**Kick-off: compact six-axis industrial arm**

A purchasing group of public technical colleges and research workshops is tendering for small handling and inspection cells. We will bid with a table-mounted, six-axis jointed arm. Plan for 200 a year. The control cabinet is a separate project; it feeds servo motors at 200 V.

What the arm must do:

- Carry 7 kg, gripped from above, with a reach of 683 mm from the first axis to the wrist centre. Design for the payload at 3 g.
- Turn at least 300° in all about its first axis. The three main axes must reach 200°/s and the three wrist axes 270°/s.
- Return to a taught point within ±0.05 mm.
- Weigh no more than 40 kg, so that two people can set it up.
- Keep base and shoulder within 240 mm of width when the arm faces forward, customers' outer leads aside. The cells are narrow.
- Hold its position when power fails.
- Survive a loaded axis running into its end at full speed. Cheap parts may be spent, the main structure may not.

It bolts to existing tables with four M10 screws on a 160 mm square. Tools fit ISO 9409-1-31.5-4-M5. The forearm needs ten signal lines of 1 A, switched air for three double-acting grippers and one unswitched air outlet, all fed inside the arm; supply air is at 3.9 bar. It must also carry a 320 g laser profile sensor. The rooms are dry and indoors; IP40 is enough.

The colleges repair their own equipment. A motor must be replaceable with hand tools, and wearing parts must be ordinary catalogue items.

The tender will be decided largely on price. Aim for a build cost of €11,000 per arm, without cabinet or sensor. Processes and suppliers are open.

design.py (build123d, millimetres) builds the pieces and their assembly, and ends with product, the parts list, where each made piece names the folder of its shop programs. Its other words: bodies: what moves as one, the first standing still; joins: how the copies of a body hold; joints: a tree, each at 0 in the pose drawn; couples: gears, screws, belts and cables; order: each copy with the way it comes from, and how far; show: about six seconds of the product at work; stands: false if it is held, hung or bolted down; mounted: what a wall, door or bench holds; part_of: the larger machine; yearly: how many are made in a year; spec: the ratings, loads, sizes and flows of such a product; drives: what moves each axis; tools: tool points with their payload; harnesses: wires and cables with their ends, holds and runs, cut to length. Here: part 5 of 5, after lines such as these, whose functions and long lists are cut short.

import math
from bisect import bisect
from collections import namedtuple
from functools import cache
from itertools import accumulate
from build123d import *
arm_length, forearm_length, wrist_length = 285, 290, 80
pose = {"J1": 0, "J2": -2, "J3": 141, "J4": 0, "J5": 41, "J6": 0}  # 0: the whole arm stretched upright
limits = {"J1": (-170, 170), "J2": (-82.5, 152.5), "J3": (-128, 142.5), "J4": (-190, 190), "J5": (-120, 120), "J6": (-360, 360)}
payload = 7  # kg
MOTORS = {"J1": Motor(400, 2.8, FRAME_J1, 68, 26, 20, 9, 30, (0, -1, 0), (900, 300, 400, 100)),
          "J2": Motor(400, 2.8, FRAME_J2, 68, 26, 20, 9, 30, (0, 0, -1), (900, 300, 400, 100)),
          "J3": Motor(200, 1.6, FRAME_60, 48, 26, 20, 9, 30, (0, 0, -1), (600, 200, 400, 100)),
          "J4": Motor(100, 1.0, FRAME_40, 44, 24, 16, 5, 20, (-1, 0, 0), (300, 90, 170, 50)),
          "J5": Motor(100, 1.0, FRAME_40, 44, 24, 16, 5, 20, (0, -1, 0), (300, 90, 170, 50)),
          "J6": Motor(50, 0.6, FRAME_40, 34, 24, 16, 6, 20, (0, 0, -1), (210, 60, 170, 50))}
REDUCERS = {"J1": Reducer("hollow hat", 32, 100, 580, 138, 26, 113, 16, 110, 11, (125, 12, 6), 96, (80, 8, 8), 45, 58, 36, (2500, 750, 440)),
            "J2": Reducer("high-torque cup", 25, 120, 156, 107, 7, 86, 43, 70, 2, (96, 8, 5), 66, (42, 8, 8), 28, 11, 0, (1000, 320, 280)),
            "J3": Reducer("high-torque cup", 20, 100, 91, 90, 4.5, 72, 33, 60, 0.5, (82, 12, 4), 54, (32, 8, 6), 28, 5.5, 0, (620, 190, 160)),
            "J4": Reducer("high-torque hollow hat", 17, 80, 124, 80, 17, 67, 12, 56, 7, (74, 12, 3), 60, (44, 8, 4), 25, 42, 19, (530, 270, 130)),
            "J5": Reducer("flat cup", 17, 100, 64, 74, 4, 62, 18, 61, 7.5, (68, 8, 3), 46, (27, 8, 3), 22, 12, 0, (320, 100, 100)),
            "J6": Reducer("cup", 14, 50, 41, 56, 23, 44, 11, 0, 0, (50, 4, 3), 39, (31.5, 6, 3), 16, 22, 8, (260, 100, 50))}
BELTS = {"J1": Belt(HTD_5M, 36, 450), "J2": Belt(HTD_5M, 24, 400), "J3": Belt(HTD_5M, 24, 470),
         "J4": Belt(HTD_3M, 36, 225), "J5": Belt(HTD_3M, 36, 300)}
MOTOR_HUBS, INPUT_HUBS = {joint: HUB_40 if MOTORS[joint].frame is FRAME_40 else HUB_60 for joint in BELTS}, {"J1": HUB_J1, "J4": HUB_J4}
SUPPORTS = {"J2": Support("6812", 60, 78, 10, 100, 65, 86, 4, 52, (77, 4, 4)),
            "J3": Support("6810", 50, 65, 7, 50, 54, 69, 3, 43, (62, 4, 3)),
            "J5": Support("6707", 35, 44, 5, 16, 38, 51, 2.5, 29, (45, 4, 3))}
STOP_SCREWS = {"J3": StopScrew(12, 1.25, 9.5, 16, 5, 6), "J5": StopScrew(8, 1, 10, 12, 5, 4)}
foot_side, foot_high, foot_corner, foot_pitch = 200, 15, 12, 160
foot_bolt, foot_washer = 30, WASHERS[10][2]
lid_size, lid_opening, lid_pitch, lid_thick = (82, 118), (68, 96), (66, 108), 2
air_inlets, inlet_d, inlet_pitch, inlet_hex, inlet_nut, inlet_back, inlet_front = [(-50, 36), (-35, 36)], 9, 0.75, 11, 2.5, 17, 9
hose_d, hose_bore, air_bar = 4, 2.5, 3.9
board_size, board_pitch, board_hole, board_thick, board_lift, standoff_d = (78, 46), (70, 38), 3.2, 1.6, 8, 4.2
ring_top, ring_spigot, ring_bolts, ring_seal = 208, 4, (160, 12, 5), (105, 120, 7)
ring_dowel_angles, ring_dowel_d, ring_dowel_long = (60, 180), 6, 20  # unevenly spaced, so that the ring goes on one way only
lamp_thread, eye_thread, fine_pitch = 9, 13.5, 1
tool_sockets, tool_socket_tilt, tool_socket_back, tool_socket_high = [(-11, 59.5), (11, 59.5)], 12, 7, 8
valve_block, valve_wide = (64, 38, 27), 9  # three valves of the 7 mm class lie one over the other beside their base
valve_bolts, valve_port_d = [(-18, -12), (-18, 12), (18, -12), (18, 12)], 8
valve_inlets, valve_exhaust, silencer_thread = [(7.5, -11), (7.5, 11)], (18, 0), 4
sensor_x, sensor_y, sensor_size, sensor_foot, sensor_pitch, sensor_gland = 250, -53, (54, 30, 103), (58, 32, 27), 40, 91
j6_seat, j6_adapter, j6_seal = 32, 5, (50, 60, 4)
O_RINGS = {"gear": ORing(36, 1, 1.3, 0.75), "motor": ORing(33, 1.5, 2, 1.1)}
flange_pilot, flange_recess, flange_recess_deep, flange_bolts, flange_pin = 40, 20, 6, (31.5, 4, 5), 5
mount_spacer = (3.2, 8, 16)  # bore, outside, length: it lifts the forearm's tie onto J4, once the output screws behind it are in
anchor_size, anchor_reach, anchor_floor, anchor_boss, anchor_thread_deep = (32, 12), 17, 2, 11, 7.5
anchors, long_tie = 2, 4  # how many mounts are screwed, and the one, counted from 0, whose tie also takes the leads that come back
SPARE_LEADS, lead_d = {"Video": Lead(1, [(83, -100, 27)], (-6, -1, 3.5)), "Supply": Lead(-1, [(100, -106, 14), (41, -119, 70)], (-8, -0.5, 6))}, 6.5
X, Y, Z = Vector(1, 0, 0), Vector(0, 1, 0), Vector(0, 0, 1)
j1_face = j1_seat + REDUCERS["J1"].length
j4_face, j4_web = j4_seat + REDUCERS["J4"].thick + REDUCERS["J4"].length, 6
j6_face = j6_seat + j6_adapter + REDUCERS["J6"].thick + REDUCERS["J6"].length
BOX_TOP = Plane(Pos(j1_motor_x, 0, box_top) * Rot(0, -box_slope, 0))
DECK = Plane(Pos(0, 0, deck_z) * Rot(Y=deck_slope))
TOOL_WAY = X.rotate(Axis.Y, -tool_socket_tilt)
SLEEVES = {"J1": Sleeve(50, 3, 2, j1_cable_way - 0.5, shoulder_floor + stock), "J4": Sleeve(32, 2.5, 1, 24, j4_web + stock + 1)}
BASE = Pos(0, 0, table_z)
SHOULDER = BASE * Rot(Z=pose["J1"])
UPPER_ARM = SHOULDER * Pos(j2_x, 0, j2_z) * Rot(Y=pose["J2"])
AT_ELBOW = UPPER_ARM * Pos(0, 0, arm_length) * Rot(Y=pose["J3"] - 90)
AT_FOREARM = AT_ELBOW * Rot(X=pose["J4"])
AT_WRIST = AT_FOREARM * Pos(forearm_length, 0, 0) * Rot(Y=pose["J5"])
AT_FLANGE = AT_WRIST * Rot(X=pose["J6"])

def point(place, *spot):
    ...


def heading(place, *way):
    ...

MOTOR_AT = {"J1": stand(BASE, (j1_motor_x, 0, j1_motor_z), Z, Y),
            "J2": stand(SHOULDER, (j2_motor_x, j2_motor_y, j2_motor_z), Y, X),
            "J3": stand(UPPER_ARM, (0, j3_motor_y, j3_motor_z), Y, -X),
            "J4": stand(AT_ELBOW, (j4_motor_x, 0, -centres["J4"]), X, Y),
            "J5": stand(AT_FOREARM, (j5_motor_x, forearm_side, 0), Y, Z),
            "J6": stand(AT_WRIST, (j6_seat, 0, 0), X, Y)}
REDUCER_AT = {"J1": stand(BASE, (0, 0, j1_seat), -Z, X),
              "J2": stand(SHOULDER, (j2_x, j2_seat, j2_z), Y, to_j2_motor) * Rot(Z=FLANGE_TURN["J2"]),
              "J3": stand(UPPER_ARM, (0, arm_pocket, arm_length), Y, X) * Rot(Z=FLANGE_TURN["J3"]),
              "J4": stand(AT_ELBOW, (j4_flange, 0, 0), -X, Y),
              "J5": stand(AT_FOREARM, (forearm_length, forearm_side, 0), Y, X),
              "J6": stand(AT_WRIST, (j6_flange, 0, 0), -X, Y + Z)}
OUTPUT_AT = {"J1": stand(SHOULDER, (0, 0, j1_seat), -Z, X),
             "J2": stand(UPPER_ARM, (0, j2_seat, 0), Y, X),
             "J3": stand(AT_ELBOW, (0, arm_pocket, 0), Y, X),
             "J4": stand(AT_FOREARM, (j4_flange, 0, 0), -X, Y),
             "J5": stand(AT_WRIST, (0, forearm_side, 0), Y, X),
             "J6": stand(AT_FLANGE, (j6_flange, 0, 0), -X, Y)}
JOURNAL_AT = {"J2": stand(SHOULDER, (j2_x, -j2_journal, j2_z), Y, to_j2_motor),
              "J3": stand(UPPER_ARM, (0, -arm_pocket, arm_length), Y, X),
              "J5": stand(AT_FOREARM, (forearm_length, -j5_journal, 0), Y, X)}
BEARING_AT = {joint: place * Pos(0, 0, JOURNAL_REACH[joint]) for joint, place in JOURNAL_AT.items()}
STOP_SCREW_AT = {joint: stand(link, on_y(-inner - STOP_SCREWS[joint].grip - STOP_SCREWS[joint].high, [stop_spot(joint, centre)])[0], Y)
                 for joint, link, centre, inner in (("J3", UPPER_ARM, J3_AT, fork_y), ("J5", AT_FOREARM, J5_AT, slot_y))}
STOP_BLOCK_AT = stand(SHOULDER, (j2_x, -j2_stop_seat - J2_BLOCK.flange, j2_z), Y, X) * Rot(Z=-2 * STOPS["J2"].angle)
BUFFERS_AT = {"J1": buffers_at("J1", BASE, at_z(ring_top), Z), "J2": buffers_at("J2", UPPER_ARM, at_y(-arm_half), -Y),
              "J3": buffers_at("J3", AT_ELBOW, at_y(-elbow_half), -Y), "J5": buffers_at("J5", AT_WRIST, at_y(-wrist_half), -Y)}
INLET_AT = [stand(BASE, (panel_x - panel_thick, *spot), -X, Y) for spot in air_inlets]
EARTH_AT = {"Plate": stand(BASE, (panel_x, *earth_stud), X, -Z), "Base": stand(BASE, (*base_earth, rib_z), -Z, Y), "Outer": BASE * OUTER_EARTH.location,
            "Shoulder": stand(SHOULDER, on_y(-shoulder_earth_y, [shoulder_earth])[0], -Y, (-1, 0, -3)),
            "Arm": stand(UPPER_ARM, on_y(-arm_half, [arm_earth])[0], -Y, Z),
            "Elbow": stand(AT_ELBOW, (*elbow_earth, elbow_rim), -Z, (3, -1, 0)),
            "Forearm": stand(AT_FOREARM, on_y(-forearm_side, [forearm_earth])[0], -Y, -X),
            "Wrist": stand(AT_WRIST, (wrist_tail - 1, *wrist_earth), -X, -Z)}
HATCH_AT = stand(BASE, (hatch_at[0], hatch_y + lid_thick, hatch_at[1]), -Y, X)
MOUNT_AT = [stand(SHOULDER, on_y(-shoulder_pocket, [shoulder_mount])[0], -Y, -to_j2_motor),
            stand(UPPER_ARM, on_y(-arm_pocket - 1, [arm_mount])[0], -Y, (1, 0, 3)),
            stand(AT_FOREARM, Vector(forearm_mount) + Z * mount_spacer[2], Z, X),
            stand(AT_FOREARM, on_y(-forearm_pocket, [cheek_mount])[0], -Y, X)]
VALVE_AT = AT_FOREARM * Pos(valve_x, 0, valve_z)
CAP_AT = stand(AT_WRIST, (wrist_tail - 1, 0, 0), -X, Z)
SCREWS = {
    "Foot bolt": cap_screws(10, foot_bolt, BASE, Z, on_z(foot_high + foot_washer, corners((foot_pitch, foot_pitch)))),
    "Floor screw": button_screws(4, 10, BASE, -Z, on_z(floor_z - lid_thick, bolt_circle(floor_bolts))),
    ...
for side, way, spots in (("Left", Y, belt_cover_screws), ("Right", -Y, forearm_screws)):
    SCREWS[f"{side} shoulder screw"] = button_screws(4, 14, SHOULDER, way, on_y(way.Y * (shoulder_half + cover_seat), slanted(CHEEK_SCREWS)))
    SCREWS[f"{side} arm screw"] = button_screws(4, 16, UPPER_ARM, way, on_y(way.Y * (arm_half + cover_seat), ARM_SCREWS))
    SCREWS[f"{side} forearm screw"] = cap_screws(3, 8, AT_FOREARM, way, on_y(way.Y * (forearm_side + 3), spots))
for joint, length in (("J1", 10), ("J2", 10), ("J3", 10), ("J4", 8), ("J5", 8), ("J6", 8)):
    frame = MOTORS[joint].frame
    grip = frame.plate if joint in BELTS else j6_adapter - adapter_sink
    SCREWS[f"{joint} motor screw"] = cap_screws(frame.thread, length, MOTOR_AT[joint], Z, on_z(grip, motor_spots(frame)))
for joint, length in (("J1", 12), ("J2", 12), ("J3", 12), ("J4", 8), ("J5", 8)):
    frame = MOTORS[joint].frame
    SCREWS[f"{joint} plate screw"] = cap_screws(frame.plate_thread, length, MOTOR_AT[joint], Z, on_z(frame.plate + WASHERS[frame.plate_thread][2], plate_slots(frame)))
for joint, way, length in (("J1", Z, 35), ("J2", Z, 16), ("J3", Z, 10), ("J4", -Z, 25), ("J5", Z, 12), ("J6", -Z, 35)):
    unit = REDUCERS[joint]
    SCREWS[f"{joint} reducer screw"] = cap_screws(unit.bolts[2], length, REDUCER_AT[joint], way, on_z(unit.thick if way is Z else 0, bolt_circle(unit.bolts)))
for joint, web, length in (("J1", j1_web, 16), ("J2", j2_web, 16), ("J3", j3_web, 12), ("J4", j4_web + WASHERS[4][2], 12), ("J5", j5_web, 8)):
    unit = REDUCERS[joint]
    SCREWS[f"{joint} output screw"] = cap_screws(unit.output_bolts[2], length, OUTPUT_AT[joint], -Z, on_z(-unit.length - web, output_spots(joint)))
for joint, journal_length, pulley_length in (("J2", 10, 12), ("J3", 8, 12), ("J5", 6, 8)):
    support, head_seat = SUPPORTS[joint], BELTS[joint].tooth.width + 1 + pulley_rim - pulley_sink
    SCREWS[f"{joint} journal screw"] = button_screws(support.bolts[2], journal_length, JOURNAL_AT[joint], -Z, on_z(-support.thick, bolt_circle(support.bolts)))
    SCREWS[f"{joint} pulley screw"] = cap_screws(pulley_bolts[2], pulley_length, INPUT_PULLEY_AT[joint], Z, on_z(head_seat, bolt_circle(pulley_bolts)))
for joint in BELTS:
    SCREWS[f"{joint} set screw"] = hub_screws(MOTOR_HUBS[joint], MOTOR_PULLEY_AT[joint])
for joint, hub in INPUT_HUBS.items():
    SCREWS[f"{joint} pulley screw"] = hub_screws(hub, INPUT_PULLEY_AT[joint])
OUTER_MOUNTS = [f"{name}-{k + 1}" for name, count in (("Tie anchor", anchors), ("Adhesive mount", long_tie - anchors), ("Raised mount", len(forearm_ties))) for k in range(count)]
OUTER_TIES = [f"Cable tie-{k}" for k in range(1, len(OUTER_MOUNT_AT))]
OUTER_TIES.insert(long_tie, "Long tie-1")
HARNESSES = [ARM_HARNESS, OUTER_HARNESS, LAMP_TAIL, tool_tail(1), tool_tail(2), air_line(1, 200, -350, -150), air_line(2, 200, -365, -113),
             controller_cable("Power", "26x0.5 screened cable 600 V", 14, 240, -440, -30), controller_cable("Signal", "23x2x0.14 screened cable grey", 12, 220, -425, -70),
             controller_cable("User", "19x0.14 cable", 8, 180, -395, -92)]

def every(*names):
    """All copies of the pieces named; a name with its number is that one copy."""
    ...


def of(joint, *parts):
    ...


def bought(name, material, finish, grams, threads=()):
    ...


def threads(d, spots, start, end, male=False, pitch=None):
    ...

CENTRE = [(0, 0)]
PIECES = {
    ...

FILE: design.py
    "Earth washer": bought("serrated lock washer DIN 6798 A 4.3", "spring steel", "zinc steel", 0.2),
    "Wrist earth washer": bought("serrated lock washer DIN 6798 A 3.2", "spring steel", "zinc steel", 0.1),
    "Foot washer": {"bought": "ISO7089 M10"},
    "Board standoff": {"bought": f"STANDOFF M3x{board_lift}"},
    "Ring dowel": {"bought": f"ISO2338 {ring_dowel_d}x{ring_dowel_long}"},
    "J4 output washer": {"bought": "ISO7089 M4"},
    **{f"J6 {name} O-ring": bought(f"O-ring NBR 70, {ring.bore} x {ring.cord}", "rubber NBR", "black rubber", 0.2) for name, ring in O_RINGS.items()},
    "Tool dowel": {"bought": f"ISO2338 {flange_pin}x12"},
    "J1 seal": bought("rotary lip seal NBR {} x {} x {}".format(*ring_seal), "rubber NBR", "black rubber", 30),
    "J6 seal": bought("rotary lip seal NBR {} x {} x {}".format(*j6_seal), "rubber NBR", "black rubber", 6),
    "Air inlet": bought("push-in bulkhead union M9 x 0.75 for 4 mm hose", "brass", "chrome", 8, threads(inlet_d, CENTRE, 0, 2.5 - inlet_back, True, inlet_pitch)),
    "Inlet nut": bought("lock nut M9 x 0.75", "brass", "chrome", 1, threads(inlet_d, CENTRE, 0, inlet_nut, False, inlet_pitch)),
    "Blanking plug": bought("blanking plug for 4 mm push-in fittings", "PP", "white plastic", 0.2),
    "Tool socket": bought("M8 panel socket, 5 pins", "brass", "chrome", 6,
                          threads(8, CENTRE, 0, -tool_socket_back, True, fine_pitch) + threads(8, CENTRE, tool_socket_high, 2.5, True, fine_pitch)),
    "Tool cap": bought("screw cap for M8 sockets", "PA6", "black plastic", 0.6, threads(8, CENTRE, -5, 0, False, fine_pitch)),
    "Valve manifold": bought("manifold of three 7 mm 5/2 double solenoid valves 24 V 0.4 W, with common exhaust and one through port", "aluminium", "grey plastic", 170,
                             threads(3, valve_bolts, 0, -6) + threads(5, [valve_exhaust], lid_thick + 1, -3)),
    "Silencer": bought("exhaust silencer M5, sintered bronze", "brass", "brass", 2, threads(5, CENTRE, 0, -silencer_thread, True)),
    "Sensor": bought("laser profile sensor 24 V 5 W", "aluminium", "#b9b6b1 paint", 320, threads(4, [(side * sensor_pitch / 2, 0) for side in (-1, 1)], 0, 8)),
    "Eye bolt": bought("eye bolt DIN 580 M6", "steel", "chrome", 24, threads(6, CENTRE, 0, -11, True)),
    "Lamp": bought("LED panel lamp 24 V 0.5 W, red lens, body M8 x 1, with leads", "brass", "#a01810 plastic", 9, threads(8, CENTRE, 0, -10, True, fine_pitch)),
    "Video plug": bought("BNC plug moulded onto its lead", "PVC", "#8e909c plastic", 26),
    "Supply plug": bought("barrel plug 5.5 x 2.1 moulded onto its lead", "PVC", "black plastic", 16),
    "Cable tie": bought("cable tie 3.6 x 100", "PA6", "black plastic", 0.4),
    "Long tie": bought("cable tie 3.6 x 170", "PA6", "black plastic", 0.7),
    "Tie mount": bought("screw-down cable tie mount 15 x 10", "PA6", "white plastic", 1),
    "Mount spacer": bought("spacer sleeve {1} x {0} x {2}".format(*mount_spacer), "aluminium", "aluminium", 2),
    "Tie anchor": bought("screw-down cable tie anchor {} x {}, for M4".format(*anchor_size), "PA6", "white plastic", 2),
    "Adhesive mount": bought("adhesive cable tie mount 19 x 19", "PA6", "white plastic", 1),
    "Raised mount": bought("adhesive cable tie stand-off 25 x 25, 18 high", "PA6", "white plastic", 2.5),
}
PIECES["Foot bolt"]["hosted"] = True

MOTOR_PULLEYS = {"J1": "J1 motor pulley-1", "J2": "Arm motor pulley-1", "J3": "Arm motor pulley-2", "J4": "Wrist motor pulley-1", "J5": "Wrist motor pulley-2"}
INPUT_PULLEYS = {"J1": "J1 input pulley-1", "J2": "Arm input pulley-1", "J3": "Arm input pulley-2", "J4": "J4 input pulley-1", "J5": "J5 input pulley-1"}
MOTOR_PLATES = {"J1": "J1 motor plate-1", "J2": "J2 motor plate-1", "J3": "Motor plate-1", "J4": "Wrist motor plate-1", "J5": "Wrist motor plate-2", "J6": "J6 adapter-1"}
BUFFERS = {"J1": ["Stop buffer-1", "Stop buffer-2"], "J2": ["J2 buffer-1", "J2 buffer-2"], "J3": ["Stop buffer-3", "Stop buffer-4"], "J5": ["J5 buffer-1", "J5 buffer-2"]}
EARTH_WASHER = {name: "Wrist earth washer-1" if name == "Wrist" else f"Earth washer-{k}" for k, name in enumerate(EARTH_AT, 1)}
LINKS = ["base", "shoulder", "upper arm", "elbow", "forearm", "wrist", "flange"]


def before(joint):
    """What a joint has on the link before it."""
    return [MOTOR_PLATES[joint], *of(joint, "motor stator", "motor brake", "motor encoder", "motor screw", "reducer housing", "reducer screw"),
            *(of(joint, "belt", "plate screw", "plate washer") if joint in BELTS else ()),
            *(of(joint, "journal", "journal screw", "bearing inner") if joint in SUPPORTS else ()),
            *(of(joint, "stop screw") if joint in STOP_SCREWS else ())]


def after(joint):
    """What a joint has on the link that it moves."""
    return [*of(joint, "reducer output", "output screw", "dowel"), *(of(joint, "sleeve") if joint in SLEEVES else ()),
            *([f"{joint} bearing outer", *BUFFERS[joint]] if joint in SUPPORTS else ())]


def earthed(name):
    return [EARTH_WASHER[name], f"{name} earth screw"]


def tied(*numbers):
    return [copy for k in numbers for copy in (OUTER_MOUNTS[k - 1], OUTER_TIES[k - 1])]


BODIES = {
    "base": every("Base"),
    "shoulder": every("Shoulder", "Shoulder cover", "Left shoulder screw", "Right shoulder screw", "Deck lid", "Deck screw", "J1 stop pin", "Tie mount-1",
                      "Tie mount screw-1", "J1 seal track", "J2 stop block", "J2 block screw", "Ear strip", "Left strip screw", "Right strip screw", "Shoulder anchor screw",
                      *tied(2), *earthed("Shoulder"), *after("J1"), *before("J2")),
    "upper arm": every("Upper arm", "Arm cover", "Left arm screw", "Right arm screw", "Tie mount-2", "Tie mount screw-2", *tied(3, 4),
                       *earthed("Arm"), *after("J2"), *before("J3")),
    "elbow": every("Elbow housing", "Elbow cover", "Elbow cover screw", "Eye bolt", "Lamp", "Elbow bracket", "Elbow bracket screw", "J4 motor block", "J4 block screw",
                   *earthed("Elbow"), *after("J3"), *before("J4")),
    "forearm": every("Forearm", "Belt cover", "Cable cover", "Left forearm screw", "Right forearm screw", "Fork shield", "Shield screw", "Valve plate", "Valve manifold",
                     "Valve screw", "Valve plate screw", "Tool socket", "Tool cap", "Short post", "Long post", "Sensor plate", "Sensor", "Short post screw", "Long post screw",
                     "Sensor screw", "Blanking plug", "Tie mount-3", "Tie mount-4", "Tie mount screw-3", "Mount spacer", "Spacer screw", *tied(5, 6), "Video plug",
                     "Supply plug", "Silencer", "J4 output washer", *earthed("Forearm"), *after("J4"), *before("J5")),
    "wrist": every("Wrist housing", "Wrist cap", "Wrist cap screw", "J6 seal", "J6 motor O-ring", "J6 gear O-ring", *earthed("Wrist"), *after("J5"), *before("J6")),
    "flange": every("Tool flange", "Tool dowel", "Tool plate", "Tool plate screw", *after("J6")),
    **{f"{joint} rotor": every(MOTOR_PULLEYS[joint], *of(joint, "motor rotor", "motor key", "set screw")) for joint in BELTS},
    **{f"{joint} input": every(INPUT_PULLEYS[joint], *of(joint, "wave generator", "pulley screw", *["input key"] * (joint in INPUT_HUBS))) for joint in BELTS},
    "J6 input": every("J6 motor rotor", "J6 wave generator", "J6 set screw"),
}

MOVED_LINK = {"J1": "Shoulder-1", "J2": "Upper arm-1", "J3": "Elbow housing-1", "J4": "Forearm-1", "J5": "Wrist housing-1", "J6": "Tool flange-1"}
JOINS = [*([f"{joint} dowel-1", MOVED_LINK[joint], "press"] for joint in REDUCERS),
         *([copy, "J1 ring-1" if joint == "J1" else MOVED_LINK[joint], "glue" if joint == "J2" else "press"] for joint, copies in BUFFERS.items() for copy in copies),
         *([copy, "Base-1", "press"] for copy in every("Ring dowel")),
         *([f"{joint} bearing outer-1", MOVED_LINK[joint], "press"] for joint in SUPPORTS),
         *([copy, "Battery hatch-1", "press"] for copy in every("Board standoff")),  # self-clinching: the sheet flows into a knurled groove
         *([copy, "Valve manifold-1", "press"] for copy in every("Blanking plug")),  # the outlet's toothed collet grips it
         ["J1 stop pin-1", "Shoulder-1", "press"], ["J1 seal track-1", "Shoulder-1", "press"], ["Tool dowel-1", "Tool plate-1", "press"],
         ["J1 seal-1", "J1 ring-1", "press"], ["J6 seal-1", "Wrist housing-1", "press"],
         *([copy, mount, "linked"] for copy, mount in zip(OUTER_TIES, OUTER_MOUNTS)),
         *(["Long tie-1", f"{name} plug-1", "tie"] for name in SPARE_LEADS),  # the cable tie is drawn tight round the leads
         *([mount, host, "glue"] for mount, host in zip(OUTER_MOUNTS[anchors:], 2 * ["Arm cover-2"] + 2 * ["Cable cover-1"]))]

AXES = {"J1": (BASE * Pos(0, 0, j1_face), Z), "J2": (UPPER_ARM, Y), "J3": (AT_ELBOW, Y), "J4": (AT_FOREARM * Pos(j4_face, 0, 0), X), "J5": (AT_WRIST, Y),
        "J6": (AT_FLANGE * Pos(j6_face, 0, 0), X)}


def hinge(name, on, moves, place, joint):
    return {"name": name, "type": "hinge", "on": on, "moves": moves, "at": place.position, "axis": heading(*AXES[joint])}


JOINTS = [*({**hinge(joint, on, moves, AXES[joint][0], joint), "range": [end - pose[joint] for end in limits[joint]]} for joint, on, moves in zip(AXES, LINKS, LINKS[1:])),
          *(hinge(f"{joint} input", on, f"{joint} input", REDUCER_AT[joint], joint) for joint, on in zip(AXES, LINKS)),
          *(hinge(f"{joint} rotor", on, f"{joint} rotor", MOTOR_AT[joint], joint) for joint, on in zip(BELTS, LINKS))]
# Ranges are the controller's; J1, J2, J3 and J5 have a buffered stop just beyond. The controller also keeps the links off each other:
# J4 rolls all the way only with the elbow open, where forearm, sensor and spare leads pass the upper arm.
elbow_open = 50
JOINTS[list(AXES).index("J4")]["after"] = {"J3": elbow_open - pose["J3"]}
COUPLES = [*({"follows": f"{joint} input", "drive": joint, "ratio": -unit.ratio, "between": every(*of(joint, "wave generator", "reducer output")), "unit": True}
             for joint, unit in REDUCERS.items()),
           *({"follows": f"{joint} rotor", "drive": f"{joint} input", "between": [MOTOR_PULLEYS[joint], INPUT_PULLEYS[joint]], "belt": f"{joint} belt-1"} for joint in BELTS)]
# A motor gives its watts at 3000 rpm, and three times that torque at peak; belt and reducer pass on 75%.
# At full reach J2 holds 87 N m and J3 38; the rest of their peak brings the loaded arm to full speed in 0.2 s.
rated_rpm, overload, efficiency = 3000, 3, 0.75
SPEEDS = {"J1": 262.5, "J2": 240, "J3": 300, "J4": 300, "J5": 300, "J6": 480}
GEAR_LIMITS = {"J1": (216, 333), "J2": (140, 217), "J3": (64, 107), "J4": (35, 56), "J5": (27, 37), "J6": (6.9, 18)}  # N m: average, repeated peak


def drive(joint):
    torque = MOTORS[joint].watts / (rated_rpm * math.tau / 60) * REDUCERS[joint].ratio * efficiency
    average, peak = GEAR_LIMITS[joint]
    return {"joint": joint, "by": every(*of(joint, "motor stator", "motor rotor")), "rated": round(min(torque, average), 1),
            "peak": round(min(overload * torque, peak), 1), "speed": SPEEDS[joint], "brake": True}


def put(place, way, travel, *names):
    return {"put": [copy for name in names for copy in ([name] if name[0] == "@" else every(name))], "from": heading(place, way), "travel": travel}


def drive_in(*names):
    return [put(SCREWS[name].places[0], Z, SCREWS[name].length + 10, name) for name in names]


def group(name, first, *steps):
    return {"group": name, "steps": [{"put": every(*first)}, *steps]}


def set_screw_steps(name):
    return [put(place, Z, 15, copy) for place, copy in zip(SCREWS[name].places, every(name))]


def motor_group(joint):
    place = MOTOR_AT[joint]
    if joint in BELTS:
        under_plate, on_shaft = [], [put(place, X, 10, f"{joint} motor key"), put(place, Z, 40, MOTOR_PULLEYS[joint])]
    else:
        under_plate, on_shaft = [put(place, Z, 30, f"{joint} motor O-ring")], [put(place, Z, 30, name) for name in of(joint, "gear O-ring", "wave generator")]
    return group(f"{joint} motor", of(joint, "motor stator", "motor rotor", "motor brake", "motor encoder"),
                 *under_plate, put(place, Z, 40, MOTOR_PLATES[joint]), *drive_in(f"{joint} motor screw"), *on_shaft, *set_screw_steps(f"{joint} set screw"))


def reducer_group(joint, *more):
    place = REDUCER_AT[joint]
    on_shaft = put(place, Z, 30, INPUT_PULLEYS[joint])
    if joint in INPUT_HUBS:
        steps = [put(place, X, 10, f"{joint} input key"), on_shaft, *set_screw_steps(f"{joint} pulley screw"), put(place, -Z, 90, f"{joint} sleeve")]
    else:
        steps = [on_shaft, *drive_in(f"{joint} pulley screw")]
    return group(f"{joint} reducer", of(joint, "reducer housing", "reducer output", "wave generator"), *steps, *more)


def earth_steps(*names):
    return [step for name in names for step in (put(EARTH_AT[name], Z, 20, EARTH_WASHER[name]), *drive_in(f"{name} earth screw"))]


def buffer_step(joint):
    return put(BUFFERS_AT[joint][0], Z, 20, *BUFFERS[joint])


def belt_steps(joint):
    """The endless belt is slipped over its pulleys with the motor pushed in; the plate screws are tightened once it is taut"""
    return [put(MOTOR_AT[joint], Z, 8, f"{joint} plate washer"), *drive_in(f"{joint} plate screw"), {"put": [f"{joint} belt-1"], "in_place": "wound"}]


def dowel_step(joint):
    return put(OUTPUT_AT[joint], Z, 40, f"{joint} dowel")


def bearing_step(joint):
    return put(BEARING_AT[joint], -Z, 25, *of(joint, "bearing inner", "bearing outer"))


def fork_steps(joint):
    """The link lies in the fork: reducer from the left, its output screws and the journal from the right, then motor and belt."""
    stop = [put(STOP_SCREW_AT[joint], -Z, 45, f"{joint} stop screw")] if joint in STOP_SCREWS else [put(STOP_BLOCK_AT, -Z, 45, "J2 stop block"), *drive_in("J2 block screw")]
    return [reducer_group(joint), put(REDUCER_AT[joint], Z, 70, f"@{joint} reducer"), *drive_in(*of(joint, "reducer screw", "output screw")),
            put(JOURNAL_AT[joint], -Z, 50, f"{joint} journal"), *drive_in(f"{joint} journal screw"), *stop,
            motor_group(joint), put(MOTOR_AT[joint], Z, 150, f"@{joint} motor"), *belt_steps(joint)]


def mount_steps(k):
    screw = ["Tie mount screw-1", "Tie mount screw-2", "Spacer screw-1", "Tie mount screw-3"][k - 1]
    return [put(MOUNT_AT[k - 1], Z, 90, copy) for copy in (f"Tie mount-{k}", screw)]


ORDER = [
    {"put": ["Base-1"]}, put(BASE, Z, 20, "Ring dowel"), put(BASE, -Z, 90, "Cable bracket-1"), *drive_in("Base bracket screw"),
    motor_group("J1"), put(BASE, Z, 200, "@J1 motor"),
    reducer_group("J1", put(BASE, Z, 40, "J1 ring"), *drive_in("J1 reducer screw"), put(BASE, Z, 20, "J1 seal"), buffer_step("J1")),
    put(BASE, Z, 90, "@J1 reducer"), *drive_in("Ring screw"), *belt_steps("J1"),
    group("shoulder", ["Shoulder"], put(SHOULDER, -Z, 30, "J1 seal track"), put(SHOULDER, -Z, 90, "J1 stop pin"), dowel_step("J1"), *mount_steps(1)),
    put(SHOULDER, Z, 40, "@shoulder"), put(SHOULDER, Z, 130, "J1 output screw"),
    {"put": ["Deck lid-1"], "path": [heading(SHOULDER, DECK.z_dir) * 3, heading(SHOULDER, DECK.x_dir) * -130]}, *drive_in("Deck screw"),
    put(SHOULDER, Z, 20, "Ear strip"), *drive_in("Left strip screw", "Right strip screw"),
    group("upper arm", ["Upper arm"], bearing_step("J2"), buffer_step("J2"), dowel_step("J2"), *mount_steps(2)), put(UPPER_ARM, Z, 160, "@upper arm"), *fork_steps("J2"),
    reducer_group("J4"), motor_group("J4"),
    group("elbow", ["Elbow housing"], bearing_step("J3"), buffer_step("J3"), dowel_step("J3"), put(AT_ELBOW, X, 60, "@J4 reducer"), *drive_in("J4 reducer screw"),
          put(AT_ELBOW, -Z, 80, "Elbow bracket"), *drive_in("Elbow bracket screw"), put(AT_ELBOW, -Z, 20, "J4 motor block"), *drive_in("J4 block screw"),
          put(AT_ELBOW, -Z, 40, "@J4 motor"), *belt_steps("J4"), put(AT_ELBOW, Z, 30, "Eye bolt"), put(AT_ELBOW, Z, 60, "Lamp")),
    put(UPPER_ARM, Z, 200, "@elbow"), *fork_steps("J3"),
    group("forearm", ["Forearm"], dowel_step("J4"), put(AT_FOREARM, TOOL_WAY, 30, "Tool socket"), *mount_steps(4)),
    put(AT_FOREARM, X, 120, "@forearm"), put(AT_FOREARM, X, 20, "J4 output washer"), *drive_in("J4 output screw"),
    put(AT_FOREARM, Z, 90, "Mount spacer"), *mount_steps(3), put(AT_FOREARM, X, 120, "Fork shield"), *drive_in("Shield screw"),
    group("wrist", ["Wrist housing"], bearing_step("J5"), buffer_step("J5"), dowel_step("J5")), put(AT_FOREARM, X, 120, "@wrist"), *fork_steps("J5"),
    motor_group("J6"), put(AT_WRIST, X, 120, "@J6 motor"), put(AT_WRIST, X, 50, "J6 reducer housing", "J6 reducer output"), *drive_in("J6 reducer screw"),
    put(AT_WRIST, X, 20, "J6 seal"), group("tool flange", ["Tool flange"], dowel_step("J6")), put(AT_FLANGE, X, 30, "@tool flange"), *drive_in("J6 output screw"),
    group("connector plate", ["Connector plate"], put(BASE, -X, 30, "Power socket", "Signal socket", "User socket"), *drive_in("Socket screw"),
          *earth_steps("Plate"), put(BASE, -X, 30, "Air inlet"), put(BASE, X, 20, "Inlet nut")),
    *earth_steps("Outer", "Wrist", "Forearm", "Elbow", "Arm", "Shoulder", "Base"),
    put(BASE, -X, 40, "@connector plate"), *drive_in("Connector plate screw"),
    group("battery", ["Battery hatch"], put(HATCH_AT, -Z, 15, "Board standoff"), put(HATCH_AT, Z, 20, "Battery board"), *drive_in("Board screw")),
    put(BASE, Y, 60, "@battery"), *drive_in("Hatch screw"),
    put(BASE, -Z, 20, "Floor plate"), *drive_in("Floor screw"),
    group("valves", ["Valve manifold"], put(VALVE_AT, Z, 15, "Valve plate"), *drive_in("Valve screw"), put(VALVE_AT, Z, 20, "Blanking plug", "Silencer")),
    put(VALVE_AT, Z, 60, "@valves"), *drive_in("Valve plate screw"),
    put(BOX_TOP.location, Z, 20, "Box lid"), *drive_in("Lid screw"),
    {"put": ["Wrist cap-1"], "path": [heading(CAP_AT, Z) * 5.5, heading(AT_WRIST, Z) * 80]}, *drive_in("Wrist cap screw"),
    put(AT_ELBOW, -Z, 30, "Elbow cover"), *drive_in("Elbow cover screw"),
    put(SHOULDER, Y, 40, "Shoulder cover-1", "Arm cover-1", "Belt cover"), *drive_in("Left shoulder screw", "Left arm screw", "Left forearm screw"),
    put(SHOULDER, -Y, 40, "Shoulder cover-2", "Arm cover-2", "Cable cover"), *drive_in("Right shoulder screw", "Right arm screw", "Right forearm screw"),
    # The finished arm is bolted down, and gets its tool and its outer cables.
    *({"put": every(name)[pair], "path": [Z * (foot_bolt + 5), way * foot_side]} for name in ("Foot washer", "Foot bolt") for pair, way in ((slice(2), Y), (slice(2, 4), -Y))),
    group("tool plate", ["Tool plate"], put(AT_FLANGE, -X, 20, "Tool dowel")), put(AT_FLANGE, X, 30, "@tool plate"), *drive_in("Tool plate screw"),
    put(AT_FOREARM, Z, 30, "Short post", "Long post"),
    group("sensor", ["Sensor plate"], put(AT_FOREARM, Z, 20, "Sensor"), *drive_in("Sensor screw")), put(AT_FOREARM, Z, 40, "@sensor"), *drive_in("Short post screw", "Long post screw"),
    put(AT_FOREARM, TOOL_WAY, 20, "Tool cap"), put(BASE, -X, 30, "Power plug", "Signal plug", "User plug"),
    put(BASE, -Y, 20, *OUTER_MOUNTS), *drive_in("Base anchor screw", "Shoulder anchor screw"),
    put(BASE, -Y, 40, "Video plug", "Supply plug"), {"put": OUTER_TIES, "in_place": "tied"},
]

product = {
    "name": "Compact six-axis industrial arm",
    "yearly": 200,
    "pieces": PIECES,
    "bodies": BODIES,
    "joins": JOINS,
    "joints": JOINTS,
    "couples": COUPLES,
    "drives": [drive(joint) for joint in MOTORS],
    "tools": [{"on": "Tool flange-1", "at": point(AT_FLANGE, wrist_length, 0, 0), "payload_kg": payload}],
    "harnesses": HARNESSES,
    "order": ORDER,
    "show": [{"move": {"J1": -50, "J2": 55, "J3": -55, "J5": 0, "J6": -90}, "seconds": 1.4},
             {"move": {"J1": 0, "J2": 10, "J3": -75, "J4": 100, "J5": 35, "J6": 120}, "seconds": 1.4},
             {"move": {"J1": 60, "J2": -20, "J3": -60, "J4": -95, "J5": -90, "J6": 280}, "seconds": 1.4},
             {"move": {"J1": 125, "J2": 60, "J3": -65, "J4": 0, "J5": 5, "J6": 90}, "seconds": 1.4},
             {"move": {"J1": 0, "J2": 0, "J3": 0, "J4": 0, "J5": 0, "J6": 0}, "seconds": 1.4}],
    "stands": False,
    "part_of": "robot cell",
    "mounted": every("Base", "Foot bolt"),
    "spec": {"grams": 35000 + 500,
             "volts": 200, "ip": 40,
             "loads": [{"on": "Tool flange-1", "newtons": round(3 * 9.81 * payload), "way": [0, 0, -1]}],  # the payload at 3 g
             "flows": [{"of": "air", "bar": air_bar, "in": point(inlet, 0, 0, inlet_front - 1), "out": point(VALVE_AT, *port, 1 - valve_block[2]), "bore": hose_bore}
                       for inlet, port in zip(INLET_AT, valve_inlets)],
             "mates": [["Base-1", f"holes {foot_pitch}"], ["Tool flange-1", f"PCD {flange_bolts[0]}"]]},
}
